**Product**
A reactor module that grows compound semiconductor layers from metalorganic vapours (MOCVD) on 150 mm wafers. It bolts into the customer's deposition system.

**Who needs it**
Makers of LEDs and power devices who outgrow single-wafer tools. They need even layers, short cleaning stops and safe handling of hydrogen.

**Must do**
- Eight wafers a run, 150 mm by 0.675 mm, with a flat
- Growth up to 1,050 °C, from 100 mbar to nearly atmospheric pressure
- Layer thickness within 2% across each wafer
- Three process gases kept apart until they enter the chamber
- Survive hydrogen, ammonia and chlorine cleaning

**Loading and service**
- By hand from above: the reactor opens under power, gives access to every wafer, and stays open if power fails
- By the system's robot through one side: its fork is 3 mm thick and moves only in a level plane
- Parts that collect deposits lift out by hand, none over 10 kg
- The side door's seal is changed with the module installed

**Safety**
- Loss of air or power must not open the reactor
- Overpressure goes to the scrubber before it can lift the lid

**Fits into**
- A flat frame with six M12 bolts and a 670 mm service opening below
- At most 1.4 by 1.2 m, and 1.05 m high when open; at most 450 kg
- Supplies: 60 kW for heating from a separate cabinet; water at 4 bar, 50 l/min, returned at most 30 K warmer; air at 6 bar; 24 V, 10 A
- Pump line KF40; water on 12.7 or 6.35 mm and gas on 6.35 mm weld ends
- Movable gas joints inside the system's purged glove box

**Business**
- 40 a year; a premium product, where cleanness and uptime outrank cost
- Our trade is precision machining, sheet metal and vacuum welding
- No budget for moulds or dies; coatings are bought outside

## Design

**What the brief means in loads**

- Vacuum presses on the lid inside a seal of 308 mm radius: π × 0.308² × 100 kPa = 30 kN.
- The jacket's inner wall sees water at 4 bar outside and vacuum inside, so 5 bar.
- I size the hot parts for 1,200 °C, to leave room over 1,050 °C.

**1. Gas crosses the wafers from the centre**

A showerhead over the wafers is the main rival. Holes 6 mm apart over a 580 mm face mean about 8,500 tubes (264,000 mm² / 31 mm²), all to be welded and kept clear. I feed the gas from one central injector instead, and let it flow outward through a 22 mm gap.

Gas is used up on the way out, so each wafer must turn about its own centre. Eight satellites of 158 mm sit on a 424 mm circle. Neighbouring centres are 162.3 mm apart, which leaves 2.3 mm between recesses of 160 mm. The susceptor that carries them is 588 mm across.

**2. Gas turns the satellites**

Gears would shed dust beside the wafers at 1,200 °C. Gas from three spiral grooves, 0.5 mm deep, lifts and turns each satellite about a 1.2 mm molybdenum pivot. The price is a small torque: an estimated 80 µN m, against 50 µN m of drag at 40 rpm.

A stepper and a 3:1 toothed belt turn the susceptor. Two magnetic fluid seals close its shaft, and the satellites' gas enters between them.

**3. The susceptor is its own heater**

A radiant element below it would have to be hotter still. To pass 60 kW through 0.27 m² to a surface at 1,200 °C, even a black element needs about 1,440 °C. Induction keeps the source cold: seven turns of 10 mm water-cooled copper tube, 10 mm below the graphite. The turns lie closer together at hub and rim, where most heat is lost. A quartz cover keeps process gas off the coil.

**4. Three gases, three slots**

Four nested tubes carry three gases and the tip's cooling water. The gases leave through three 2 mm slots between welded discs. Spacers on three pins set the slots before welding. The tip stands 5 mm over the centre disc, of which heat and vacuum are estimated to use 3 mm.

Spent gas falls round the susceptor's rim through 48 holes of 5 mm. Two opposite exhausts with equal pipes make the halves draw alike.

**5. A cooled, welded vessel**

The chamber is 316L, 720 mm outside and 606 mm in the bore. Above the floor its inner wall is 8 mm thick and carries 0.5 MPa × 307 / 8 = 19 MPa of hoop stress. The 6 mm skirt below the floor has air inside, and carries 0.4 MPa × 308 / 6 = 21 MPa. Water rises in the top ring to 7 mm below the sealing face.

The lid takes an estimated 43 kW. Six rounds of water at 25 l/min warm by about 25 K. Two O-rings of 7 mm cord lie in grooves 5.5 mm deep, so metal contact stops their squeeze at 21%.

**6. A hinged lid on a screw jack**

A straight lift would leave the whole ceiling over the open wafers, ready to drop flakes. At 75° the hinged lid overhangs only the strip beyond 180 mm from the axis.

The lid's estimated 77 kg need at most 77 × 9.81 × 0.365 = 276 N m, when shut. The 5 kN jack has a lever of 152 mm there, which gives 760 N m, and 90 mm when open. Its worm locks itself; an air cylinder would need a lock to hold the lid when the air fails. The hinge pins can rise 1.5 mm in their forks, so the seals and not the hinges set how the lid lies.

**7. Four hooks hold it**

Each air cylinder drives rollers up a 10° cam. At 482 N (6 bar on the 32 mm bore) the hook presses with 482 / sin 10° × 40.6 / 79 = 1.4 kN; I count on 1 kN. A plain sliding pin, with friction of 0.15 in cam and guides, would leave about 0.5 kN, so the rollers run on needles.

Four hooks, the lid's weight and the pumped gap between the seals hold 4.0 + 0.75 + 2.2 = 6.9 kN. The lid therefore lifts at about 0.23 bar, and the relief valve opens at 0.1 bar. Without the vacuum between the seals, it lifts at 4.75 kN / 0.298 m² = 0.16 bar.

**8. A side door whose seal does not rub**

A blade sliding along an upright seat would drag its seal over the whole stroke. Here the seat looks down at 35°, and the seal leaves it at once. Three ceramic rods raise the satellite with its wafer by 12.5 mm, which leaves 4.5 mm for the fork. The gate unit drops 34 mm into a window in the base, moves back 75 mm and comes out upward.

**9. Frame**

Base plate, deck and lid carrier are aluminium 6061; steel would triple their mass. The deck is 60 mm high, hollowed from below to a 15 mm skin. Hoses bend in one plane across the hinge, so they do not twist.

**Making, at 40 a year**

- Plates, blocks and posts: milled from stock, with inside corners that suit the cutter.
- Vessel, lid and injector: turned and milled 316L, TIG welded. Spigots and shoulders locate the joints.
- Guards, covers and column: laser-cut and folded sheet.
- Susceptor, satellites, covers and ceiling: machined graphite with a silicon carbide coat. Fits leave room for 0.08 mm a side.
- Hooks: milled 42CrMo4, nitrided and blackened.
- Bought: jack, motors, cylinders, valves, bearings, fluid seals, O-rings, gauges, pyrometers, drives and safety controller.

**Assembly**

1. Weld the vessel, machine its faces and test it for leaks.
2. Fit clamps, spindle, gauges and exhaust line to it.
3. Stand the jack on the base plate, lower the deck over it and bolt on the chamber.
4. Add hinges, column, walls, gate and guards, with their wiring.
5. Lay in coil, collector, quartz, susceptor, covers, satellites and liner.
6. Fit tray and covers. Build the lid aside, then pin it to hinges and jack.
7. Connect hoses, test the interlocks, bake.

**Check against the brief**

One change due before release, named below, is not yet in the model: it still has the 50 mm gate cylinder, with room for no larger one.

- Eight wafers: met; pockets are 151 mm by 0.7 mm.
- 1,050 °C, pressure range and 2% thickness: to be tested.
- Separate gases: met, by three passages.
- Resistance to the gases and chlorine: to be tested. The ceiling ring's lip stays cool during cleaning, so deposits may remain there.
- Opening: met. The worm holds the lid at 75°, and the susceptor turns each wafer to the open side.
- Robot: to be tested. A 3 mm fork fits into the 4.5 mm, but with only 0.75 mm to spare above and below. The buyer must still tell us the fork's sag and height error, which have to stay within that.
- Lift-out parts: partly met. The ceiling's ring must first be unscrewed from the lid, and so must the injector. Held to the lid by its five pipes, it could only be cleaned in place, and a union in each pipe would add five joints to test for leaks. So it lifts out of the shut lid with its pipes and their hose bracket, about 5 kg (0.6 litres × 7.9), once hoses, cable clip and screws are undone. Two other lines stay on the lid; their unions have the nuts on top, so that the bracket lifts off them. Afterwards the seven hose joints and the injector's O-ring to the lid must be tested for leaks. The susceptor is heaviest, about 8 kg (4.3 litres × 1.8).
- Door seal in place: met with the 50 mm gate cylinder, but tray, pillars, ledges and purge valve come off first. The 63 mm one is about 4 mm longer, and the present drop ends only 1 mm above the frame below, so the drop must be made shorter for it.
- Air or power loss: missed at the gate, and otherwise to be tested. Check valves keep hooks and gate shut, but the gate's margin is thin: 1,178 N at 6 bar, of which friction takes about a tenth, against an estimated 1,035 N. Before release, a 63 mm cylinder must replace the 50 mm one: 1,178 × (63 / 50)² = 1,870 N before friction, 1.8 times the load. It is wider, so deck, chamber foot, base window, tray and side wall must make room for it, both in place and on its way out; how long the check valves hold the gate belongs to the test.
- Overpressure: to be tested at full gas flow. The valve opens at 0.1 bar, and the lid lifts at a calculated 0.23 bar, or 0.16 bar if the seals' vacuum fails. Before release, the valve's pressure at full flow must be worked out and kept below the lower figure.
- Frame and connections: met, with six M12 threads, a 670 mm opening, a KF40 pump flange and weld ends of 12.7 and 6.35 mm. The coil is live at 550 V, so its bare 10 mm tube ends must not meet the system's pipes. Two hoses of carbon-free rubber are packed with the module, each 1 m long, 8 mm in the bore and 14 mm outside, with a compression fitting for the coil and a 12.7 mm weld end. Water of 500 µS/cm in one of them has 1 / (0.05 × 50 × 10⁻⁶) = 400 kΩ, and leaks 550 / 400,000 = 1.4 mA to the earthed pipe. The weld ends are clamped on last, so that the coil's lower cover slides over the bare hoses. The gate's purge nitrogen has a 6.35 mm weld end in the deck, since a push-in fitting for 6 mm tube would not take the system's pipe.
- Movable gas joints: met; the lid's gas hoses end on a panel inside the glove box.
- Size: met, about 1.25 by 1.07 m, 0.94 m high.
- Mass: estimated 400 kg; to be weighed.
- Heating power: to be tested.
- Water: estimated 42 l/min and 25 K; to be tested.
- 24 V: met at 9 A (jack 6.3, pressure controller 1.5, the rest 1.2). Jack and spindle never run together.
- Cost: not costed.

One limit remains in use: above about 16 rpm of the susceptor the pivots are expected to hold the satellites still, so layers grow at 10 rpm.

design.py (build123d, millimetres) builds the pieces and their assembly, and ends with product, the parts list, where each made piece names the folder of its shop programs. Part 1 of 10:

FILE: design.py
"""Planetary MOCVD reactor for eight 150 mm wafers, with its lid open."""
import functools
import itertools
import math
import statistics
from typing import NamedTuple

from build123d import *


# The origin lies on the chamber's axis, under the base plate. Pieces keep their heights above it, and are drawn
# in the frame of their module: the hinge frame (u toward the hinge, v along it; the lid as shut), a clamp's
# frame (r outward, t across) or the strut's frame (z along it, from the trunnions).


class AirCylinder(NamedTuple):
    bore: int
    side: float
    length: float
    pitch: float
    screw: int
    rod: int
    rod_out: int
    stud: int


# ---- Base, deck and walls
BASE_T = 15
BASE_LEFT, BASE_STEP, BASE_NOTCH = -563, -263, -352
BASE_END_U = 394
FRONT_Y, BACK_Y = -432, 430
SPUR_X, SPUR_Y = 170, 620  # the deck reaches out under the column
HINGE_AZIMUTH = 15
DECK_CUT_U, DECK_END_U, DECK_LEFT = -390, 533, -372
DECK_TOP, DECK_SKIN, DECK_WALL, DECK_POCKET_R = 75, 15, 22, 15  # hollow from below
DECK_PILLAR_D, DECK_PILLAR_R, DECK_PILLARS = 36, 376, (14, 86)
SERVICE_D = 670  # opening under the chamber; base and deck are slung through it
ANCHOR_THREAD, ANCHORS = 12, [(-480, 320), (-480, -110), (-230, -340), (160, -370), (330, 190), (240, 500)]  # M12, bolted from under the system's frame
INSIDE_R, EDGE_R = 10, 3  # corners of base and deck
DOWEL_D, DOWEL_L, DOWEL_HOLE = 8, 16, 9.5
LIP_T, LIP_OUT = 3, 22
WALL_T = 15
SIDE_X, SIDE_FRONT, SIDE_TOP = -516, -236, 185
BACK_TOP = 226
CORNER_X, CORNER_Y = -543, 408
LEDGE_W, LEDGE_H, BACK_LEDGE_Z, BACK_LEDGE_END = 10, 18, 188, -160
WALL_SEAL_T, WALL_SEAL_H, WALL_SEAL_Z = 4, 13, 211
SIDE_LEDGE_Z, SIDE_LEDGE_Y = 152, (-182, 140)
REAR_T, REAR_TOP, REAR_END_V = 20, 137, 345
WALL_ELBOW_AT = (-462, 125)  # it samples the glove box's gas at the deck
PANEL_V, PANEL_Z, PANEL_T, COPING_LAP, COPING_EDGE = (-90, 245), (80, 206), 3, 14, (540, 224)
RAMP_START, RAMP_W, RAMP_TOE, RAMP_CREST = 436, 42, 1, 645
RAMP_SEAL_W, RAMP_SEAL_T, RAMP_SEAL_L, RAMP_SEAL_AT = 12, 2, 196, (11, 32)
TRAY_TOP, TRAY_T, TRAY_RIGHT, TRAY_FRONT = 110, 3, -366, -185
TRAY_GAP = 3  # with the ledges off, the tray lifts out past gate and docking posts
TRAY_SLOT, TRAY_SLOT_AT = (72, 4), (-444, 312)
PILLAR_D, PILLAR_FLATS, PILLARS = 20, 17, [(-460, y) for y in (385, 258, -40)]  # they unscrew from above
POST_THREAD, POST_THREAD_L = 8, 18  # M8 in the ends of pillars and docking posts
BOX_X, BOX_Y, BOX_Z, BOX_WALL = (-509, -405), (-247, -188), (67, 165), 12
BOX_COVER_T, BOX_COVER_W, BOX_CHAMFER = 2, 94, 9
MANIFOLD_X, MANIFOLD_Y, MANIFOLD_TOP, PORT_DEPTH = (-485, -432), (-208, -168), 60, 9
LEG_D, LEGS = 14, [(-499, -203), (-415, -203)]
SWITCH_X, SWITCH_Z, SWITCH_FACE, SWITCH_CUT = 578, 50, (31, 25), (28.5, 22)
SWITCH_DEPTH, SWITCH_TAB, SWITCH_TAB_PITCH = 20, (0.8, 6.3, 9), 11
PLUG_AT, PLUG_D, PLUG_THREAD = (326, -273), 36, 24
COLUMN_U, COLUMN_V, COLUMN_TOP, COLUMN_T, COLUMN_LIP = (405, 505), (382, 492), 790, 3, 14
COLUMN_FOOT_T, COLUMN_COVER_T, COLUMN_SEAM, CABLE_HOLE_D = 8, 2, 22, 50
COLUMN_SCREW_PITCH = 64  # the foot is screwed on from under the deck
WINDOW, WINDOW_LAP, WINDOW_T = (40, 100), 10, 2  # the board's lamps are read through it
HEAD_TOP, HEAD_OUT, HEAD_DROP, HEAD_SPIGOT, HEAD_GAP, KEY_SEAT_DEPTH = 815, 26, 742, 25, 24, 8
COVER_SEAMS = (DECK_TOP + COLUMN_FOOT_T, 372, 614, COLUMN_TOP)  # terminals, drives and board have a cover each
GAS_PANEL_V, GAS_PANEL_Z, GAS_PANEL_REACH, GAS_PANEL_T, GAS_UNION_OUT = (-88, 484), (670, 722), 61, 3, 25  # no gas enters the column: its joints all lie in the purged glove box

# ---- Chamber
CHAMBER_R, BORE_R, RIM = 360, 303, 240
TOOLING_D, TOOLING_DEPTH = 6, 3  # holes by which fixtures locate a piece
RIM_TOOLING, GATE_TOOLING, CARRIER_TOOLING, HOOD_TOOLING, HOOK_TOOLING = (350, 152), (-403, 204), (-150, -334), (-49, 325), [(385, 303), (420, 290)]
JACKET_T, INNER_T = 6, 8
FOOT_R, FOOT_TOP, FOOT_SCREW_R, FOOT_SCREWS, FOOT_SCREW_PITCH, FOOT_SCREW_START = 400, 83, 384, 16, 18, -112
HOIST_THREAD, HOIST_AZIMUTHS = 10, (5, 113, -121)  # three M10 for hoist rings lift the chamber, or the whole module with its lid shut
RING_Z, RING_SPIGOT, SHELL_PLAY = 190, 3, 0.4  # the top ring closes the jacket all round, and centres both shells; their seam is ground flush
SKIRT_R, FLOOR_PLAY = 305, 0.2  # the floor goes in from below, against a turned shoulder
FLOOR_Z, FLOOR_TOP, FLOOR_WELD = 110, 130, 1.5  # the collector is chamfered for its inside seam
GASKET_R, GASKET_CORD = 326.5, 5  # a sponge cord, which keeps dust from the seals
BAFFLES, BAFFLE_T, BAFFLE_H = 6, 3, 80
EXHAUST_R, EXHAUST_AZIMUTHS, STUB_END = 278, (110, -70), 45
GAUGE_AT, RELIEF_AT, PRESSURE_SWITCH_AT, PORT_L = (-130, -150), (112, 166), (-62, 190), 50  # they open into the purged room under the coil, where nothing deposits
KF40, KF16 = (55, 41.2, 40, 36), (30, 17.2, 20, 16)  # ISO 2861: flange, recess, tube, bore
WATER_D, WATER_BORE, WATER_STUB_L, WATER_TUBE_D = 12.7, 10, 38, 14  # 1/2 inch weld end, and the tube that it is turned on
JACKET_PORT_R, JACKET_PORT_AZIMUTH, STANDPIPE_AT, STANDPIPE_PLAY = 322, 30, (-310, -102), 0.5
RING_WATERWAY, RING_CHANNEL_W, RING_CHANNEL_TOP = [(328, -156, 156)], 28, 233  # the jacket reaches up under the lid's seals, and keeps their seats below 140 C
CROSSING_D, CROSSING_Z, RING_PLUG_L = 6, 231, 12  # all its water leaves from the roof, over the slit to the standpipe, and takes the air along
FLOOR_WATERWAY = [(84, 85, 410), (160, 50, 390), (240, 30, -318)]  # radius, first and last azimuth of each round
FLOOR_CHANNEL_W, FLOOR_CHANNEL_DEPTH, FLOOR_COVER_W = 22, 12, 28
WATER_COVER_T, WATER_COVER_PLAY = 4, 0.4  # a strip is welded over each waterway along both edges
COIL_PURGE_AT = (-130, 150)

# ---- Gate
GATE_X, GATE_OUT, GATE_IN, GATE_W, GATE_TOP, GATE_CHAMFER = -398, -436, -362, 200, 243, 1.5
SLIT_W, SLIT_H, SLIT_R, SLIT_Z = 164, 14, 5.5, 215
GATE_Z, GATE_FLAT, SNOUT_WALL, SNOUT_PLAY = 198, -346, 4, 0.15  # the housing's snout passes through the top ring, and is welded in the bore
SEAT_ANGLE, SEAT_CREST, ROOM_HALF, ROOM_W = 35, 1.2, 18.7, 184  # the seat looks down, so the seal lifts off it within a millimetre of stroke
BLADE_Z, BLADE_HALF, BLADE_W = 199, 18, 180
BLADE_PAD_D, BLADE_PAD_L, BLADE_PAD_Y, BLADE_PAD_Z, BLADE_PAD_GAP = 6, 5, 60, 204, 0.1  # two pads take the seat's side thrust
STEM_X, SPIGOT_D, SPIGOT_TOP, SPIGOT_NECK_D, SPIGOT_NECK_Z = -406, 8, 215, 6, (208.5, 213.5)  # the blade is set on its seat, then locked through the slit
BONNET_Z, BONNET_FLOOR, BONNET_EAR, GATE_PLATE_Z = 120, 172, 186, 105
GATE_DROP, GATE_DRAW, GATE_WELL_Y, GATE_WELL_R = 34, 75, (-62, 35), 6  # for a new seal the gate is let down into the base plate, drawn back and lifted out
STEM_D, STEM_COLLAR_T, BELLOWS_ROOM_D = 16, 3, 36
STEM_BELLOWS, STEM_FLANGE_D, STEM_FLANGE_T, STEM_RING_D, STEM_CORD = (34, 18, 34), 50, 3, 43, 2  # outside, inside, length with the gate shut
STEM_FOLDS, STEM_PLY = 25, 0.1
WELD_LIP = (1.5, 0.5)  # the bellows' last fold is welded to this lip in the flange's bore
GATE_CORD, TRACK_R, BLADE_TRACK, BONNET_TRACK = 3, 8, (33, 172), (46, 192)
PURGE_AT, PURGE_TOP, PURGE_X, PURGE_Z, PURGE_HOLE = (-428, -110), 134, STEM_X, 128, (-450, -160)
PURGE_D, PURGE_SEAT_D, PURGE_CORD = 3, 8, 1.5  # nitrogen keeps the stem's bellows clean; an O-ring seals its port to the valve
DOCKS = [(-382, y) for y in (-135, 135)]
DOCK_D, DOCK_NECK_D, DOCK_NECK_Z, DOCK_TOP, DOCK_CORD = 24, 18, 204, 244, 3
DOCK_LEG = (18, 10)  # a tube under each post, outside and bore
CAP_D, CAP_H, CAP_DEPTH = 28, 12, 8  # the cap is pressed on a knurl

# ---- Spindle and its drive
SHAFT_D, SHAFT_COLLAR_D, SHAFT_END_D, SHAFT_Z, GAS_BORE = 30, 36, 20, (21, 146), 4
BEARING_D, BEARING_W, BEARING_SPLIT, BEARING_Z = 55, 13, 38, (48, 83)
FLUID_SEAL_W, LANTERN_W, SHAFT_GAP = 17, 6, 0.15  # the shaft's top gives its heat to the cooled housing across the gap
CARTRIDGE_CORD, CARTRIDGE_RINGS = 2, (5, 12)  # two O-rings seal each cartridge to the housing
BORE_LEAD, LANTERN_RELIEF_W = (0.7, 2), 5  # ramps, deep and long, lead them into the bore and past the gas drilling
DRILLING_D, DRILLING_R, DRILLING_PLUG_L = 4, 42, 2.5
SPINDLE_PORT_Z, SPINDLE_PORT_AZIMUTHS = 76, (240, 125, 305)  # the satellites' gas, water in and out
HOUSING_LOW_D, HOUSING_HIGH_D, HOUSING_FLANGE_D, HOUSING_FLANGE_T, HOUSING_TOP = 98, 96, 140, 12, 162
SLEEVE_BORE, SLEEVE_Z, WATER_RING_D, WATER_RING_Z = 92, 137, 46, (140, 157)  # water keeps the susceptor's heat from the shaft seals
STATIC_RING_D, STATIC_CORD = 110, 3  # middle of the O-rings at spindle and injector
MOTOR_PLATE_T, MOTOR_PLATE_W, MOTOR_AZIMUTH, MOTOR_SLOT = 6, 76, 150, 6  # the motor slides in slots to tension the belt
MOTOR_SIDE, MOTOR_L, MOTOR_PITCH, MOTOR_PILOT, MOTOR_SHAFT_D, MOTOR_SHAFT_L, MOTOR_FLANGE = 56.4, 56, 47.14, 38.1, 8, 21, 5
ENCODER_D, ENCODER_L = 36, 5
BELT_PITCH, BELT_W, BELT_TEETH, BELT_BACK, BELT_LAND = 3, 9, 150, 0.8, 0.38
BELT_TOOTH = [(0.35, 1.15), (0.88, 0.55), (1.1, 0)]
SPINDLE_TEETH, MOTOR_TEETH, BELT_CENTRES = 72, 24, 151.26
PULLEY_TOP, PULLEY_HUB_L, PULLEY_FLANGE, PULLEY_FACE = 41, 7.5, 1.2, 10.3
HUB_D, HUB_Z, HUB_NOSE_D, HUB_NOSE_TOP, HUB_GROWTH = 70, (168, 176), 26, 182, 0.3  # hot, the nose fills its play in the support plate
NECK_D, NECK_BORE, NECK_Z, NECK_FLOOR = 22, 20, 138, 143  # heat break: the hub's thin neck lets 60 W down to the shaft, which ends inside the water ring
SUPPORT_D, SUPPORT_Z, SUPPORT_LEAD, DRIVE_PIN_R, LEVELLING_R = 100, (178, 188), 1, 44, 28  # three screws push and three pull, to level the susceptor
SUPPORT_PLAY, DRIVE_SLOT = 0.4, (5.5, 4.2)  # once coated, the susceptor has 0.4 of play each way at the lift rods, whose holes allow 1.9

# ---- Exhaust line, throttle, gauges and RF bars under the floor
PIPE_Z, PIPE_BEND, PIPE_BLOCK, PIPE_FLOOR, BRANCH_D, WELD_FLANGE_L = 28, 160, 48, 4, 35, 15
TEE_R, THROTTLE_R, THROTTLE_Z = 245, 200, (1, 56)
PIPE_BELLOWS, PIPE_FOLDS, PIPE_PLY = (47, 36, 30), 10, 0.15
PIPE_COLLAR_T = 3  # the bellows' last fold is welded to its rim
FLAP_T, FLAP_GAP, FLAP_SCREW_PITCH = 2, 0.2, 16
FLAP_SHAFT_D, FLAP_PIVOT_D, FLAP_BUSH_Z, FLAP_HUB_D, FLAP_HUB_Z = 12, 8, (4.5, 9), 16, (58.5, 70)
FLAP_SEAL_Z, FLAP_CORD, FLAP_GROOVE_D, FLAP_GROOVE_W = (49.5, 54), 1.5, 9.6, 2
YOKE_TOP, HANGER_R, HANGER_D = 74, 281, 22
STEPPER_SIDE, STEPPER_L, STEPPER_PITCH, STEPPER_THREAD_L, STEPPER_CORNER = 42.3, 34, 31, 4.5, 4.5  # NEMA 17
STEPPER_PILOT_D, STEPPER_PILOT_H, STEPPER_SHAFT_D, STEPPER_SHAFT_L = 22, 2, 5, 24
GAUGE_AZIMUTH, GAUGE_D, GAUGE_NECK, GAUGE_L, GAUGE_PLUG = -10, 55, 30, 115, (31, 12.5, 6)
LIGHT_PIPE_AT, LIGHT_PIPE_D, LIGHT_PIPE_GAP, LIGHT_PIPE_HEAD = (125, -171), 4, 2, (22, 62)  # it looks at the susceptor between two turns of the coil
RELIEF_D, RELIEF_L, RELIEF_NECK, PRESSURE_SWITCH_D, PRESSURE_SWITCH_BODY = 58, 60, 18, 30, (20, 62)
LIFTER_D, LIFTER_BODY, LIFTER_PORT_AT, LIFT_STROKE, PLUNGER_D = 30, (9, 74), (17, 18), 30, 8  # it raises the satellite that faces the gate, with its wafer, for the robot's fork
LIFT_ROD_D, LIFT_ROD_L, LIFT_R, LIFT_ANGLES, LIFT_HOLE_D, LIFT_HOLE_LEAD = 4, 50, 73, (185, 74, -74), 8, 1  # the rods pass between the coil's turns, and the fork between the outer two
SPIDER_Z, SPIDER_T, SPIDER_W, ROD_SOCKET, ROD_SOCKET_FLOOR = 130.5, 3, 16, (8, 12), 2
GUIDE_R, GUIDE_DEPTH, GUIDE_SLOT = 31, 12, (6, 4.2)  # a fourth rod stands in the floor, and keeps the spider from turning
BUS_AZIMUTHS, BUS_X, BUS_W, BUS_T, BUS_SLIT = (0, 180), (-16, 130), 24, 12, (16, 3)
BUS_POST_X, BUS_TERMINAL_X, BUS_TERMINAL_D = 85, 118, 11
INSULATOR_D, INSULATOR_H, INSULATOR_THREAD_L = 30, 40, 14
RF_COVER_X, RF_COVER_W, RF_COVER_Z, RF_COVER_T, RF_COVER_FLANGE = (79.5, 294.5), 147, 2, 1.5, 16  # it screens bars and coil ends, and returns the RF to the floor
RF_DUCT, RF_DUCT_PITCH, RF_HOSE_D = (70, 110), (90, 90), 20  # openings for the generator's duct and the coil's two hoses
COVER_SWITCH, COVER_SWITCH_GAP = (30, 16, 10), 4  # its plunger bears on the cover

# ---- Heater and process kit
COIL_D, COIL_WALL, COIL_Z, COIL_BEND, COIL_TAIL, COIL_END = 10, 1.5, 170, 20, 15, 33  # its ends stand 25 free, for compression fittings
COIL_RADII = (112, 128, 162, 197, 228, 259, 275)  # closer at hub and rim, where the susceptor loses most
COIL_AZIMUTHS, JOGGLE_AZIMUTH, JOGGLE_R = (45, -18), -9, 30  # where the coil begins and ends, and where each turn steps out to the next
INNER_TURNS, COIL_SLEEVE = 4, (12, 10.1, 20)  # the coil takes two lengths of tube, brazed in a sleeve and leak tested
FEEDTHROUGH_D = 24
REST_AZIMUTHS, REST_T, REST_SEAT, REST_NOTCH = range(42, 360, 56), 12, 3, 12  # combs that keep the turns apart
REST_R, REST_FOOT, REST_WAIST = (101, 285), (120, 250), 156
COLLECTOR_R, COLLECTOR_TOP, COLLECTOR_WALL, COLLECTOR_ROOF, COLLECTOR_SPLIT = (287, 302), 182, 3, 8, 3  # two halves outside the coil: they lift out, and are no closed turn
COLLECTOR_HOLES, COLLECTOR_HOLE_D, COLLECTOR_HOLE_R, COLLECTOR_ARC = 48, 5, 293.5, 86.5  # the holes meter the exhaust all round
COLLECTOR_KEY_X, LINER_KEY_R, LINER_KEY_AZIMUTH = 8, 298.5, 60  # pins key the halves to the floor, and the liner to them
SHOE_R, SHOE_W, SHOE_TOP, SHOE_MOUTH, SHOE_PLAY, SHOE_PIN = 255, 58, 152, 40, 0.2, (266, 24.5)  # it leads the gas from the collector to a stub
QUARTZ_R, QUARTZ_BORE, QUARTZ_Z, QUARTZ_T = 288.5, 106, 178, 4
LINER_R, LINER_T, LINER_TOP = 297, 4.5, 238
LINER_SPLIT, LINER_SPLIT_AZIMUTH = 2, 32  # behind the strap; it keeps the RF from circling
STRAP_ARC, STRAP_Z, STRAP_T, STRAP_SCREW = (8, 40), (212, 234), 2, 13
STRAP_VENTS, STRAP_VENT_D, STRAP_VENT_Z = (23, 27), 3, 217
SUSCEPTOR_R, SUSCEPTOR_Z, POCKET_Z, COVER_Z, WAFER_PLANE = 294, 185, 200, 203, 208
SATELLITES, PITCH_R, SATELLITE_D, RECESS_D = 8, 212, 158, 160
WAFER_D, WAFER_T, WAFER_FLAT, WAFER_POCKET_D, WAFER_POCKET_DEPTH = 150, 0.675, 57.5, 151, 0.7  # SEMI M1
CENTRE_DISC_D, CENTRE_RECESS_D, CENTRE_DISC_Z, CENTRE_DISC_T = 124, 130, 198, 4  # 5 under the injector, of which heat and vacuum take 3
COVER_SEAM_R = 190
RIM_PIN_R, RIM_PIN_ANGLE, STAR_PIN_R = 275, 6, 100  # two pins hold each cover on the turning susceptor
PIN_D, PIN_L, PIN_OUT, PIN_CONE, PIN_PLAY = 4, 8, 2.5, 1, 0.3
COAT_ROOM = 0.2  # a fit's room for each piece that grows by 0.08 a side of SiC
PIVOT_D, PIVOT_OUT, PIVOT_SHANK_D, PIVOT_DEPTH = 1.2, 3.5, 3, 6  # so thin that its friction takes a third of the satellite's drive
PIVOT_HOLE_D, PIVOT_LEAD = 1.5, 1.5  # the pivot finds its hole wherever the satellite lies in its recess
HANDLE_THREAD, HANDLE_R, HANDLE_DEPTH = 8, 56, 11  # two M8 under the centre disc take a lifting handle
CHANNEL_D, CHANNEL_Z, CHANNEL_PLUG_L, FEED_R, FEED_RING_W = 3, 191, 10, 10, 10
SPIRAL_W, SPIRAL_DEPTH, SPIRAL = 12, 0.5, [(FEED_R + 2, 0), (47, 82), (66, 150)]  # radius and angle of its start, middle and end
ORIFICE_D, ORIFICE_BORE, ORIFICE_L = 4, 0.8, 3  # one under each satellite meters its gas

# ---- Lid
LID_OPEN = 75
HINGE_U, HINGE_Z = 365, 245
LID_R, LID_TOP = 330, 262  # wide enough to seal on the rim
LID_SEAL_R, LID_CORD = (308, 319), 7
GROOVE_MOUTH, GROOVE_ROOT, GROOVE_DEPTH = 6.6, 9.8, 5.5  # half dovetails keep the rings in the open lid
CEILING_R, CEILING_Z, CEILING_T, CEILING_GAP = 278, 230, 6, 1
CEILING_LAND, CEILING_REBATE, CEILING_BORE = 4, (5, 3.5), 101
LID_HOLLOW = 1.5  # the lid is turned hollow, and lies parallel to the ceiling when heat dishes it
CEILING_RING_R, CEILING_LIP, RING_SCREW_R, RING_SCREWS = 296, 2, 288, 12
CEILING_PADS, CEILING_PAD_D, CEILING_PAD_L, CEILING_PAD_OUT = 6, 3, 3.5, 1  # they keep the hot ceiling off the ring's lip
RING_GROWTH, RING_SLOT_W, RING_SEAT_W = 1.2, 5.2, 11  # the hot ring slides outward under sprung screws, and stays centred
SHOULDER_D, SHOULDER_L, SHOULDER_HEAD = 5, 5, (8, 3)
DISC_SPRING, DISC_SPRING_H = (10, 5.2, 0.5), 0.6  # DIN 2093 A10, 0.75 high when free: each presses with 270 N
KEYHOLES, KEYHOLE_L, KEYHOLE_PLAY = 3, 12, 0.6  # the ring hangs on three slackened screws until it is turned off them
LID_CHANNEL_R = (288, 245, 201, 143, 113, 83)  # the water comes in beside the seals, and leaves beside the injector
LID_CHANNEL_W, LID_COVER_W, LID_CHANNEL_Z, LID_PORT_AZIMUTH, LID_TURN_GAP = 20, 24, 249, 90, 34
LID_DEEP_Z = 241  # over the ceiling the water runs close to the hot face, so that the lid dishes by 2.2 at 1200 C
SIGHT_AT, SIGHT_D, SIGHT_TOP = (-36, -168), 4, 300
PYROMETER_D, PYROMETER_L, CEILING_PURGE_R, LID_GAS_AZIMUTH, SOCKET_DEPTH = 28, 90, 266, -82, 3
INJECTOR_D, INJECTOR_Z, INJECTOR_STEP, INJECTOR_SLOT = 100, 207, 6, 2  # short enough to clear the centre disc when hot
NOZZLE_D, TUBE_PLAY, TUBE_LEAD = 99.6, 0.05, 0.5
SPACER_D, SPACER_PIN_D, SPACER_PIN_L, SPACER_HOLE_D = 6, 3, 20, 3.2  # three pins centre the discs, and spacers on them set the slots before the tubes are welded
INJECTOR_FLANGE_D, INJECTOR_FLANGE_T, TUBE_SEAT = 140, 12, 6
INJECTOR_TUBES = [(12, 10, 364), (20, 16, 340), (32, 28, 318), (52, 40, 296)]  # outside, bore, top
TIP_T, TIP_FLOOR, TIP_ROOM_D, TIP_COVER_D, TIP_COVER_T = 7, 2, 93, 95, 2
JET_D, JET_GAP, JET_TOP, TIP_BAFFLE_D, TIP_BAFFLE_T = 6, 1.1, 410, 90, 0.8  # water runs out to the tip's rim under the baffle, back over it, and up round the jet
STAYS, STAY_R, STAY_D, STAY_FOOT_D, STAY_PLAY = 6, 28, 7, 9, 0.2  # they carry the baffle, and tie floor and cover against the water's pressure
INJECTOR_WATERWAY, INJECTOR_CHANNEL_W, INJECTOR_COVER_W, INJECTOR_FLOOR = [(40, 25, 335)], 12, 17, 3  # the tip's water goes on through the body: the discs lie between two cold walls
WATER_HEAD_D, WATER_HEAD_TOP, WATER_HEAD_ROOF = 22, 390, 6
CUT_OUT_R, CUT_OUT_EAR, CUT_OUT_TAB_PITCH = 223, 0.7, 12  # half-inch snap disc switch between two rounds of the lid's water
INDEX_PIN_AT, INDEX_HOLE_D = (0, 266), 8  # it keeps the ceiling's sight hole under the pyrometer
GAS_D, GAS_STUB_BORE, GAS_STUB_L, GAS_STUB_DROP = 6.35, 4, 32, 13  # 1/4 inch weld end
CARRIER_TOP, CARRIER_R, CARRIER_OPENING_R, CARRIER_SCREW_R = 282, 314, 250, 264
EYE_THREAD, EYE_R = 10, 270  # three M10 for eye bolts
CARRIER_NEAR_V, CARRIER_END_U, CARRIER_KNEE_U, CARRIER_CORNER = -440, 160, -30, (-262, -320)
CARRIER_FRONT_U, CARRIER_FRONT_V, CARRIER_RELIEF = -335, (-160, 12), (-252, -295)
CARRIER_HEEL = [(160, -408), (232, -408), (254, -375), (254, -345), (214, -322), (182, -250)]
PAD_PLAN, PAD_T = [(124, -290), (143, -326, 40), (164, -349, 3), (212, -326, 3), (180, -256)], 16
GUSSET_PLAN, GUSSET_T = [(232, -404), (254, -375), (254, -345), (216, -326), (165, -351), (127, -379)], 6
CARRIER_FAR = [(-300, 70), (-105, 342), (205, 352), (205, 285), (160, 240)]
RIM_T, RIM_FLANGE, FRONT_RIM_TOP, FRONT_RIM_DEPTH = 2, 26, 310, 26
FRONT_RIM_V, FRONT_RIM_FOOT_V, FRONT_RIM_HOLE, FRONT_RIM_HOLE_D = (-142, 12), -95, (-37, 297), 10
SHEET_T, HOOD_T, VANE_T = 2, 3, 4
HOOD_W, HOOD_FOOT_R, FRONT_HOOD_OFFSET, HOOD_AZIMUTHS = 116, 260, 48, (-155, 133, -42)
FRONT_HOOD_LINE = [(321, 278), (340, 341), (319, 430)]
FAR_HOOD_LINE = [(334, 266), (360, 284), (345, 312), (286, 312), (286, CARRIER_TOP + HOOD_T / 2)]
VANE_W, VANE_LINE = 94, [(426, 298), (354, 320), (318, 312), (296, CARRIER_TOP + VANE_T / 2)]

# ---- Hinges and lift
HINGE_V, ARM_T, KNUCKLE_R = 425, 30, 24
HINGE_PIN_D, BUSH_D, BUSH_L, BUSH_FLANGE_D, BUSH_FLANGE_T = 20, 26, 15, 32, 3
LEVER_TIP_U, LEVER_Z, LEVER_KNEE_U, ARM_TOP, ARM_INSIDE_R, WEB_DEPTH = -26, 244, 184, 296, 8.5, 4
CLEVIS_U, CLEVIS_Z, CLEVIS_R, CLEVIS_GAP, CLEVIS_PIN_D, EYE_BUSH_D, EYE_BUSH_L = 224, 186, 20, 14, 14, 16, 12
CLEVIS_ROOT = 205
CLEVIS_FLOAT = 3  # the pin drops in a slot, and leaves the shut lid to the hooks and the vacuum
FAR_ARM_TOP, LUG_U = 302, 292
FAR_ARM_PLAN = [(85, 272, 6), (168, 272, 20), (LUG_U, 402, 20), (LUG_U, 440), (285, 440), (165, 348, 20), (85, 348, 6)]
FORK_U, FORK_W, FORK_GAP, FORK_Z, FORK_FLOOR, FORK_TOP, FAR_FORK_TOP = (338, 404), 76, 37, 205, 219, 314, 270
SHIM_T = 8
POST_U, POST_W, POST_FOOT_U, POST_FOOT_T, POST_HEAD_Z, POST_HEAD_U = (336, 366), 44, (336, 398), 10, 168, 438
FLAG_T, FLAG_SCREW, PIN_FLAT, PIN_FLAT_W = 6, (385, 284), 3.5, 6.2
HINGE_FLOAT, FLAG_BUSH_D, FLAG_BUSH_BORE = 1.5, 11.8, 8.5  # the pins rise in their forks, so that the lid lies evenly on its seals
SWITCH_BLOCK, SWITCH_EAR_W, SWITCH_EAR_T = (24, 48, 60), 72, 14
LID_SWITCH_D, LID_SWITCH_L, LID_SWITCH_AT, LID_SWITCH_PITCH = 8, 50, (396.2, 258), 1  # it looks into the fork: the arm's back is 2 away with the lid open, 5 at 65 degrees, 8.5 shut
SWITCH_NUT = (13, 4)
STRUT_U, STRUT_Z = 280, 32  # trunnions
JACK_BOX, JACK_BOX_Z, JACK_TUBE_D, JACK_TUBE_TOP, JACK_STAGE_D, JACK_ROD_D = 72, (-20, 24), 52, 94, 38, 24
JACK_MOTOR_D, JACK_MOTOR_L, JACK_WORM_AT, TRUNNION_D, TRUNNION_L = 42, 125, (-38, 3), 14, 14
JACK_STUD = (16, 24)  # M16
TRUNNION_BLOCK_U, TRUNNION_BLOCK_TOP = (-14, 46), 46
BELLOWS_D, BELLOWS_ROOT_D, BELLOWS_FOLDS, BELLOWS_WALL = 82, 70, 18, 1.8
CUFF_BORE, CUFF_GRIP, CUFF_L, BAND_W, BAND_T = 66, 1.6, 8, 7, 0.6  # the cuffs are moulded under size
STRUT_CAP_DROP, STRUT_CAP_T, STRUT_HUB_D, STRUT_HUB_DROP, STRUT_EYE_R = 64, 14, 50, 29, 16
PINCH_ARC, PINCH_H, PINCH_R, PINCH_CORNER = (42, 138), 65, 37, 18

# ---- Clamps and guards
CLAMP_AZIMUTHS = (-131, -13, 60, 131)  # front, right, back, left
CLAMP_CYL = AirCylinder(bore=32, side=47, length=69, pitch=32.5, screw=6, rod=12, rod_out=7, stud=8)  # ISO 21287
GATE_CYL = AirCylinder(bore=50, side=65.5, length=70, pitch=46.5, screw=8, rod=16, rod_out=8, stud=10)  # ISO 21287
CYL_PORT_D, CYL_PORT_AT, CYL_THREAD_L, STROKE = 9.73, 8.2, 14, 25
CHECK_VALVE_H, PILOT_D, PILOT_DROP, PILOT_OUT = 24, 4, 4, 13  # it keeps a cylinder shut when the air fails
CONTROLLER_H, CONTROLLER_FLATS, NEEDLE_D, NEEDLE_OUT = 16, 14, 6, 14  # needles meter the air into each port, as the valves rest exhausted: 50 mm/s, the lifter 10
CLAMP_ROD_R, BRACKET_Z, BRACKET_FLOOR, BRACKET_TOP, BRACKET_CHEEK = 388, 160, 171, 239, 12
BRACKET_REACH, BRACKET_NECK, BRACKET_SHELF, BRACKET_SLOT_END = 468, 416, (176, 204), 438
HOOK_PIVOT, HOOK_PIVOT_D, HOOK_BOSS_R, HOOK_W, HOOK_GAP, HOOK_TIP_R, HOOK_THROAT_R = (404, 186), 12, 13, 44, 21, 321, 364
HOOK_FORK_Z, HOOK_ROOM_TOP, HOOK_ROOT_R = 196, 243, 1.5
HOOK_BACK = [(359, 310), (394, 317), (444, 292), (456, 247), (419, 219, ARM_INSIDE_R)]
FRONT_HOOK_BACK = [(333, 275), (366, 279), (396, 254), (410, 215)]  # it lies under the guard
CAM_PIN_Z, CAM_PIN_D, CAM_ANGLE, ROD_HEAD_D, ROD_HEAD_TOP = 205, 8, 10, 14, 215
ROLLER_D, ROLLER_L, ROLLER_GAP, ROLLER_FIT = 16, 14.5, 0.3, 0.02  # needle rollers run in the hook's cam and in the bracket's guides
CAM_PIN_L, CAM_CLIP, CAM_CLIP_AT, CAM_WASHER = 84, (6, 12, 0.7), 38.5, (16, 8.4, 1.6)  # DIN 6799 and ISO 7089
FRONT_GUARD_PLAN = [(373, 108), (386, 108), (427, 56)]
FRONT_GUARD_EAVES, FRONT_GUARD_RETURN, FRONT_GUARD_SLOPE, FRONT_GUARD_EAR, FRONT_GUARD_DOWEL = 269, 259, 36, (409, 95), (413, -40)
GUARD_R, GUARD_HALF, GUARD_WING_R, GUARD_WING_TOP, GUARD_EAVES, GUARD_FLAP, BACK_GUARD_END, GUARD_T = 489, 64, 408, 292, 312, 36, 49, 3
GUARD_PILLAR_D, GUARD_PILLARS, GUARD_PILLAR_FLATS = 16, [(475, t) for t in (-40, 40)], (13, 14)  # across the flats, and their height
SENSOR_POST_AZIMUTH, SENSOR_POST_R, SENSOR_POST_W, SENSOR_POST_TOP, SENSOR_FOOT_T = -31, (361, 373), 16, 300, 10

# ---- Hoses
# Each hose bends in one plane across the hinge, so that it is not twisted, and needs the same length open and shut.
HOSE_D, UNION_H, WATER_UNION_U, WATER_HOSE_V, WATER_NUT_T = 22, 30, 400, (158, 124), 6  # 460 long, they bend to 185 at the least
WATER_BRACKET_U, WATER_BRACKET_V, WATER_BRACKET_Z, WATER_BRACKET_TOP = (55, 83), (102, 330), 370, 392
GAS_PITCH, GAS_STAGGER = 18, 24  # the unions stand in two rows, which leaves a spanner room
GAS_HOSE_D, GAS_UNION_H, GAS_HOSES, GAS_FIRST_V = 10, 22, 7, -21  # 430 and 455 long, they bend to 100 at the least; the lid's cables run beside them
LID_LINES = 2  # seal vacuum and ceiling purge stay on the lid when the injector is lifted out with the gas bracket
GAS_BRACKET_U, GAS_BRACKET_V, GAS_BRACKET_TOP, LID_UNION_U, BRACKET_LEGS = (263, 357), (-72, 109), 320, 320, [(275, -55), (275, 100)]
LID_PIPE_Z, LID_PIPE_U, LID_PIPE_LEAD, LID_PIPE_BEND = 288, 200, 44, 3.3  # rigid pipes lead from the stubs to the brackets, bent to so many diameters
UNION_THREAD_L, VALVES, VALVE_PITCH, RISER_END = 12, 6, 10.5, 2  # the water risers end under the rear lip
AIR_TUBE_D, AIR_FITTING_H, VALVE_PORT_PITCH, VALVE_COLLET = 6, 16, 12, (9, 2)
AIR_HOLE_D, AIR_HOLE_BORE, AIR_HOLE_AT, PORT_SIDES = 20, 17, (368, 86), (-1, 1, -1, -1)  # a clamp's M8 plug goes through first, then its two tubes
DUCT, DUCT_R, DUCT_Y, DUCT_Z, DUCT_LINING = (66, 38), 10, -82, 37, 2  # tubes and cables pass from the valve box into the deck
BOX_DUCT, BOX_DUCT_R, BOX_DUCT_Z = (64, 24), 5.5, 93
LEAD_HOLE_D, LEAD_HOLE_BORE, GROMMET = 10, 5, (18, 13)  # the holes of the lid sensors' leads; the tray's grommet and its bore

# ---- Electrics in the column
RAIL_Z, RAIL_L, RAIL_W, RAIL_CROWN, RAIL_H = (440, 565), 86, 35, 27, 7.5  # EN 60715; two short rails lie across the column
STRIP_U, STRIP_Z, STRIP_L, ROW_SHIFT = 461, 228, 256, 4  # the terminals' rail stands upright; the modules stand aside for the looms
TERMINAL_SIZE, FUSE_W, END_STOP_W = (3.5, 45, 32), 6, 5  # along the rail, across it, deep
TERMINAL_GROUPS = {"minus": 12, "control": 6, "fuse": 1, "plus": 6, "switch": 1, **{f"clamp {n}": 4 for n in range(1, 5)},
                   "gate": 4, "lid shut": 4, "purge": 2, "valves": 9, "light pipe": 6, "screen": 1}  # from below, a terminal for each core; minus, control and plus are bridged
MODULE_ROWS = [{"Breaker": 12.5, "Jack drive": 17.5, "Stepper drive": 17.5, "Pressure controller": 17.5}, {"Safety controller": 45, "Safety outputs": 22.5}]  # their widths
BRIDGE_PIN_D, BRIDGE_PIN_L, BRIDGE_BACK = 2, 21, 3
WIRE_ENTRY, ENTRY_AT, TERMINAL_BAR = (3, 8), 17, (39, 4, 2.6)  # ferrules are pushed in from the front: the column's wires on the -u side, the field's on the other
MODULE_SIZE, RAIL_SHOULDER = (80, 62), 0.7  # across the rail, deep; a terminal's or breaker's shoulders, in its depths
HEADERS = {3.81: (11.4, 6), 5.08: (15.4, 8)}  # by pitch: width and depth of the sockets for pluggable terminals
MODULE_PLUGS = {  # face; place from the front, or on the front from the middle; pitch; poles; whether they lie along the rail
    "Jack drive": {"control": ("top", 8, 3.81, 4, True), "supply": ("top", 42, 5.08, 2, True), "motor": ("bottom", 15, 5.08, 5, False), "sensor": ("bottom", 38, 3.81, 3, True)},
    "Stepper drive": {"control": ("top", 8, 3.81, 4, True), "analogue": ("top", 23, 3.81, 2, True), "supply": ("top", 42, 5.08, 2, True),
                      "motor": ("bottom", 15, 3.81, 5, False), "sensor": ("bottom", 38, 3.81, 3, True)},
    "Pressure controller": {"control": ("top", 8, 3.81, 2, True), "analogue": ("top", 23, 3.81, 4, True), "supply": ("top", 42, 5.08, 2, True),
                            "sensor": ("bottom", 12, 3.81, 5, False), "motor": ("bottom", 36, 3.81, 5, False)},
    "Safety controller": {"system": ("top", 7, 3.81, 10, True), "switches": ("top", 19.5, 3.81, 11, True), "checks": ("top", 32, 3.81, 8, True), "outputs": ("top", 44.5, 3.81, 6, True),
                          "encoder": ("front", (-18, 12), 3.81, 9, False), "chamber": ("front", (0, -8), 3.81, 10, False)},
    "Safety outputs": {"outputs": ("top", 22, 3.81, 6, False)},
}
TRUNKING_U, TRUNKING_Z, TRUNKING, TRUNKING_WALL, TRUNKING_SLOT, TRUNKING_PITCH = 423.5, (112, 352), (25, 80), 1.5, 10, 20  # slotted duct beside the terminals
TIE_BAR, TIE_BAR_V = (3, 80, 10), 428  # it holds a comb off the wall: thick, long, high
COMB_T, COMB_BACK, COMB_NECK, COMB_HEAD, COMB_PITCH, COMB_TEETH = 2, 8, (5, 6), (10, 3), 14, 6
TIE_BAR_Z = {"field": (155, 218, 275, 385, 485, 700), "loom": (395, 470, 590, 700)}  # on the +u wall and on the -u wall
CONNECTOR_AT = {"Connector": (402, 103), "Cut-out socket": (402, 745), "Pyrometer socket": (429, 745), "Analogue socket": (456, 745)}
CONNECTOR_H, CONNECTOR_DEPTH, LAMP_DEPTH = 13, 12, 22
HOST_AT, HOST_FLANGE, HOST_SHELL, HOST_BODY, HOST_PITCH = (435, 652), (69.4, 12.5, 1), (55, 8, 6), (56, 10.5, 7), 63.5  # D-sub, 37 poles
HOST_PIN_PITCH, LOCKING_POST = (2.77, 2.84), (5, 5, 5)  # along and between the rows; across flats, high, length of its thread M3
EARTH_AT, TAG_T, TAG_L, TAG_PALM, TAG_AXIS, TAG_BEND = (490, 452), 0.8, 18, 7.5, 2.3, 45  # the lid's tag is angled: its wire arches over the back guard
BOND_AT, LID_BOND_AT, FLOOR_BOND_AT = (412, 125), (235, 372), (215, 175)  # on the column's side, the hinge arm and the floor
BOARD, BOARD_T, BOARD_Z, BOARD_HOLE_D, STANDOFF = (70, 120), 1.6, 685, 3.2, (4.2, 10)
BOARD_HOLES = [(x, y) for x in (-20, 20) for y in (-54, 0, 54)]
BOARD_PLUGS = {"J1": (29, -27), "J2": (29, 27), "J3": (-29, 38), "J4": (-29, -14)}  # supply and stop; releases; lid sensor; chain of contacts
PLUG_PITCH, BOARD_HEADER_H = 3.81, 9.2
HOME_SENSOR, HOME_SENSOR_R, HOME_TARGET_L = (28, 16, 7), 26.5, 16  # it sees the end of the spindle pulley's set screw
SENSOR_D, SENSOR_L, SENSOR_R, SENSOR_LEAD_D = 6.5, 40, 366, 4.5

# ---- What holds the cables and tubes
SOCKET_H = {8: 8, 12: 10}  # M8 and M12 sockets on bought units
REED_SOCKET_X = {CLAMP_CYL.bore: -14, GATE_CYL.bore: -25}  # beside the air ports; the gate's leaves the way free for its plate's screws
TIE_MOUNT, TIE_MOUNT_T, TIE_MOUNT_REACH, TIE_SLOT = (10, 9, 5), 2, 9, (5, 2)  # its bridge; its foot; from bridge to screw; the tie's slot
P_CLIP_T, P_CLIP_W, P_CLIP_REACH = 1.5, 10, 15
P_CLIP_SIZES = {"Cable clip": 15, "Cable clip 12": 12, "Cable clip 10": 10, "Cable clip 8": 8}

WIRE_RUN_U, SWITCH_LEAD_V, SENSOR_HOLE_AT, SENSOR_TIE_Z = 474, -372, (372, 28), 185
HINGE_CLIPS = {300: 15, 100: 15, -80: 15, -260: 10}  # under the deck, along the hinge: v and size
FLOOR_RUN_R, FLOOR_CLIPS = 245, {85: 15, 122: 15, 158: 12, 186: 10, 220: 10, 252: 10, 278: 8, 310: 8}  # under the floor's outer waterway, away from the RF bars: azimuth and size
SPINDLE_CLIP = (197, 80, 235)  # radius, azimuth, and the cable's heading
TRUNK_R, TRUNK_LANES = (505, 352), {"right": -27, "spindle": -9, "sensors": 9, "left": 27}  # four bundles run side by side from the column to the chamber
DECK_TIES = {"left 2": (347, 77, 167), "left 3": (347, 103, 193), "left 4": (352, 132, 222), "left 5": (352, 160, 250), "left 6": (352, 202, 292),
             "right 2": (372, 27, 282), "right 3": (346, 13, 283), "right 4": (354, -12, 262)}  # cables hang under the deck, in reach from the service opening
BASE_TIES = {"air 1": (412, 194, 15), "air 2": (352, 160, 70), "air 3": (356, 137, 47), "air 4": (348, 103, 13), "air 5": (347, 68, -22), "air 6": (347, 42, -48),
             "air 7": (346, 19, -71), "air 8": (356, -8, -78), "air 9": (470, -21, -45), "air 10": (357, 203, 285), "valve tie": (405, 191, 200)}  # tubes lie on the base plate
JACK_TIE, ROCKER_TIE = (410, -195, 205), (448, -440, 270)  # u, v, heading
CARRIER_TIES = {"lid 1": (290, -94, -4), "lid 2": (290, -67, 23), "lid 3": (283, -25, 58)}
LID_CLIP_AT, LID_TAB_TOP, PANEL_CLIP_Z = (332, 338), 348, 695
PANEL_TIES, PANEL_TIE_PITCH = [(530, 150), (548, 290)], 12  # pairs of slots in the gas panel
HOME_TIE, HOME_TIE_PITCH, TIE_HOLE_D = (51, -33), 9, 4  # two holes in the motor plate keep the home sensor's lead from the belt
BOND_TIE_AT, BOND_RISE = (395, 202), 35  # on the column's side: the lid's earth wire rises from it toward the lid, clear of the corner

# ---- Where the harnesses lie, and what they are made of
TEETH = {"analogue": 0, "control": 1, "power": 3, "sensors": 0, "hinge": 1, "left": 2, "right": 3, "spindle": 4, "lid sensor": 5}  # of the column's combs, from the covers inward
LANES = {name: TIE_BAR_V + COMB_PITCH * (tooth - (COMB_TEETH - 1) / 2) for name, tooth in TEETH.items()}
LOOM_U, CONTROL_U, PAIRS_U, RISER_U, RISER_V = 419, 422, 417, 492, 398
DUCT_LANES, SLOT_V = {"control": (TRUNKING_U, 421), "power": (419, 433)}, 431  # u and v in the duct; where the wires leave its slots
COMB_Z = {"breaker": 375, "control": 503, "power": 510, "analogue": 515, "safety": 634}  # where the wires pass over the rows of plugs
FOOT_LANES = {"sensors": (446, 429), "hinge": (460, 428), "left": (442, 441), "right": (451, 440), "spindle": (458, 445), "lid sensor": (456, 451)}  # u and v where they enter the column's grommet
FOOT_SLANT, FOOT_DIP_R, FOOT_DIP_Z, BOX_MOUTH = 10, 580, 33, 30  # the bundles' lowest place before they rise into the column; from the valves to the outside of their box
TUBES_GATHER, INLET_HEADING, ELBOW_OUT, PILOT_L = (-435, -80, 25), -65, 19, [29] * 4 + [30]
CLAMP_LINES = {"shut": ((3.5, 1), 34), "open": ((-3, 2.5), 34), "cable": ((-1, -4), 40)}  # place in a clamp's grommet, and lowest z
LID_LOOP_L, BOND_LOOP_L = 440, 355  # free lengths across the hinge, for the lid's whole travel
LID_LOOP = [(510, 365), (518, 520)]  # u and z with the lid open
BOND_LOOP = [(507, 335, 238), (485, 282, 282), (457, 305, 336), (432, 355, 357)]
CABLE_SLACK, DRESSED_BEND, EASED, BUNDLE_FILL, ANGLED_PLUG = 1.005, 3, 0.35, 1.2, 0.6  # shares of a length, a diameter, a corner's legs, a bundle and a plug
PLUG_SIZES = {"M8": (30, 11), "M12 power": (46, 18), "M12": (40, 15), "D-sub": (34, 0), "pluggable": (10, 0), "spade": (12, 0), "ferrule": (5, 0)}  # length, diameter
AIR_TUBE, PILOT_TUBE = "black PU hose 6x4", "black PU hose 4x2.5"
STRAND_D = {
    "0.14 mm2": 1.2, "0.25 mm2": 1.45, "0.5 mm2": 1.7, "1.5 mm2": 3, "0.14 mm2 PTFE": 0.9, "0.5 mm2 PTFE": 1.4, "2.5 mm2 PTFE": 2.6, "2.5 mm2 silicone flex": 4,
    "2x0.14 PUR cable": 3.5, "3x0.14 PUR cable": 3.5, "4x0.14 PUR cable": 3.9, "6x0.14 PUR cable": 4.5, "9x0.14 PUR cable": 5.2,
    "2x0.14 twisted pair cable": 3.5, "4x0.14 twisted pair cable": 3.9, "2x1.5 PUR cable": 6.9, "5x1.5 flex PUR cable": 8.8,
    "3x0.14 PTFE cable": 3.3, "4x0.14 PTFE cable": 3.6, "2x0.25 PTFE cable": 3.6, "2x0.5 flex PTFE cable": 4.2,
    "4x0.14 screened PTFE cable": 4.1, "6x0.14 screened PTFE cable": 4.6, "8x0.14 screened PTFE cable": 5.1,
    "4x0.25 screened PTFE cable": 4.5, "4x0.25 screened flex PTFE cable": 4.9, "4x0.5 screened PTFE cable": 5.2, AIR_TUBE: AIR_TUBE_D, PILOT_TUBE: PILOT_D,
}
SENSOR_COLOURS = ["brown", "white", "blue", "black", "grey"]  # by pin, IEC 60947-5-2
CORE_COLOURS = ["white", "brown", "green", "yellow", "grey", "pink", "blue", "red", "black"]  # DIN 47100
INSIDE, FIELD = -1, 1  # the terminals' two sides
REEDS, CHAIN = ["clamp 1", "clamp 2", "clamp 3", "clamp 4", "gate"], ["LID_SHUT", "CLAMP1", "CLAMP2", "CLAMP3", "CLAMP4", "GATE"]
LID_SENSOR_NETS, PHASES = ["+24V", "LID_AWAY", "GND", "LID"], ["A+", "A-", "B+", "B-"]
COIL_FEEDS, COIL_AMPS = ["SHUT_COILS", "CLAMP_COILS", "GATE_COIL", "LIFTER_COIL"], 0.2  # the safety controller feeds each group of coils
COIL_RETURNS = ["SHUT_CLAMPS", "SHUT_GATE", "OPEN_CLAMPS", "OPEN_GATE", "RAISE_LIFTER"]  # and the system switches their returns

# ---- Standard sizes
G_HALF, GAS_UNION_D, LAMP_D = 20.96, 14.29, 16  # G1/2; 9/16-18 of a 1/4 face seal; panel hole
G_HALF_PITCH, G_EIGHTH_PITCH, FINE_PITCH = 1.814, 0.907, 1.5
KF_RECESS, KF_WEB, KF_CORD, KF_CLAMP_H, KF_CLAMP_WALL, KF_CLAMP_LUG = 2.5, 3.9, 5, 16, 7.5, 12  # KF rings and clamps
KF_ELBOW, KF_ELBOW_BEND = 40, 26  # KF16: axis to face
NUT, WASHER = (8, 4.7), (10, 5.3, 1)  # M5, ISO 4032 and ISO 7089
CLIP = (12, 23, 1.3)  # DIN 6799: groove, outside, thickness
CLIP_GROOVE = (ARM_T + 0.2, ARM_T + 0.25 + CLIP[2])
STUD_D, STUD_L, STUD_RELIEF = 8, 12, (1, 2.5)  # studs that screw into the cylinders' rods; depth and width of their relief
SQUEEZED = 0.77  # depth of an O-ring's groove, in cords
VENT_D = 1.5  # lets the air out of blind threads in the vacuum
CUT_OUT_CAP = 17  # cap's brim
CUT_OUT_CAP_H = 4.5  # top of the cap's collar
CUT_OUT_BODY = 15  # body diameter
CUT_OUT_BODY_H = 11  # top of the body
CUT_OUT_TOP = 20  # top of the tabs
CUT_OUT_TAB = 6.3  # tab width
CUT_OUT_TAB_T = 0.8  # tab thickness
CUT_OUT_PITCH = 24  # between the screws
CUT_OUT_HOLE = 3.4  # screw hole
CUT_OUT_LONG = 32  # length over the bracket
NEEDLE_BEARING_BORE = 8  # shaft diameter, inside the needles
NEEDLE_BEARING_OD = 12  # outside diameter, once pressed in
NEEDLE_BEARING_L = 10  # width
NEEDLE_BEARING_NEEDLE = 1.5  # needle diameter
NEEDLE_BEARING_N = 15  # needles
NEEDLE_BEARING_WALL = 0.5  # cup wall

LOW = (Align.CENTER, Align.CENTER, Align.MIN)
HIGH = (Align.CENTER, Align.CENTER, Align.MAX)
CUT = Mode.SUBTRACT
UP, DOWN = (0, 0, 1), (0, 0, -1)


# ---- Places that follow from the sizes
def polar(r, azimuth):
    return r * math.cos(math.radians(azimuth)), r * math.sin(math.radians(azimuth))


def about(middle, width):
    return middle - width / 2, middle + width / 2


def circle_of(r, count, start=0):
    return [polar(r, start + 360 * k / count) for k in range(count)]


def along_rails(rows, first):
    """The rail of each device, its middle along that rail, and its width."""
    return {name: (first + k, sum(list(row.values())[:n]) + (width - sum(row.values())) / 2, width) for k, row in enumerate(rows) for n, (name, width) in enumerate(row.items())}


def square_of(x, y, pitch):
    return [(x + i * pitch / 2, y + j * pitch / 2) for i in (-1, 1) for j in (-1, 1)]


def seat(point, way):
    return Plane(origin=point, z_dir=way).location


def laid(point, way, along):
    """The place of a clip or mount: z stands on the face, and the cable runs along y."""
    return Plane(point, x_dir=Vector(along).cross(Vector(way)), z_dir=way).location


def laid_round(r, azimuth, heading, z, way):
    return laid((*polar(r, azimuth), z), way, polar(1, heading))


def xy(u, v):
    """A point of the hinge frame, in the product's."""
    return tuple(Vector(u, v).rotate(Axis.Z, HINGE_AZIMUTH))[:2]


def at_u(u, y):
    """The point at y of the line that lies u from the chamber's axis, along the hinge."""
    cos, sin = polar(1, HINGE_AZIMUTH)
    return (u - y * sin) / cos, y


WORLD = Location()
HINGE_FRAME = Rot(0, 0, HINGE_AZIMUTH)
SWING = Pos(HINGE_U, 0, HINGE_Z) * Rot(0, LID_OPEN, 0) * Pos(-HINGE_U, 0, -HINGE_Z)
LID = HINGE_FRAME * SWING
HINGES = [HINGE_FRAME * Pos(0, side * HINGE_V, 0) for side in (-1, 1)]
HOOD_PLACES = [Rot(0, 0, azimuth) * Pos(0, offset, 0) for azimuth, offset in zip(HOOD_AZIMUTHS, (FRONT_HOOD_OFFSET, 0, 0))]
HOODS = [LID * place for place in HOOD_PLACES]
CLAMPS = [Rot(0, 0, azimuth) for azimuth in CLAMP_AZIMUTHS]
ROD_HEADS = [clamp * Pos(CLAMP_ROD_R, 0, 0) for clamp in CLAMPS]
POCKETS = [Rot(0, 0, 360 * k / SATELLITES) * Pos(PITCH_R, 0, 0) for k in range(SATELLITES)]
DRIVE = Rot(0, 0, MOTOR_AZIMUTH)
MOTOR = DRIVE * Pos(BELT_CENTRES, 0, BEARING_Z[0]) * Rot(180, 0, 0)
SENSOR_POST = Rot(0, 0, SENSOR_POST_AZIMUTH)
FORELINE = Rot(0, 0, EXHAUST_AZIMUTHS[0] + 90)
THROTTLE = FORELINE * Pos(THROTTLE_R, 0, 0)
THROTTLE_MOTOR = THROTTLE * Pos(0, 0, YOKE_TOP) * Rot(0, 180, 0)

STRUT_OPEN = (SWING * Pos(CLEVIS_U, 0, CLEVIS_Z)).position - Vector(STRUT_U, 0, STRUT_Z)
STRUT_L, STRUT_SHUT_L = STRUT_OPEN.length, math.hypot(CLEVIS_U - STRUT_U, CLEVIS_Z - STRUT_Z)
STAGE_STROKE = (STRUT_L - STRUT_SHUT_L) / 2
STRUT = HINGES[0] * Pos(STRUT_U, 0, STRUT_Z) * Rot(0, math.degrees(math.atan2(STRUT_OPEN.X, STRUT_OPEN.Z)), 0)
STRUT_HEAD = STRUT * Pos(0, 0, STRUT_L)
BELLOWS_L = STRUT_L - STRUT_CAP_DROP + CUFF_L - JACK_BOX_Z[1]
TRUNNIONS = [HINGES[0] * Pos(STRUT_U, side * (JACK_BOX + TRUNNION_L + 1) / 2, 0) for side in (-1, 1)]

# The cam slot keeps its distance from the hook's pivot, which gives the hook's swing for the cylinder's stroke.
CAM_IN, CAM_UP = HOOK_PIVOT[0] - CLAMP_ROD_R, CAM_PIN_Z - HOOK_PIVOT[1]
CAM_OFFSET = Vector(CAM_IN, CAM_UP + STROKE).dot(Vector(polar(1, CAM_ANGLE)))
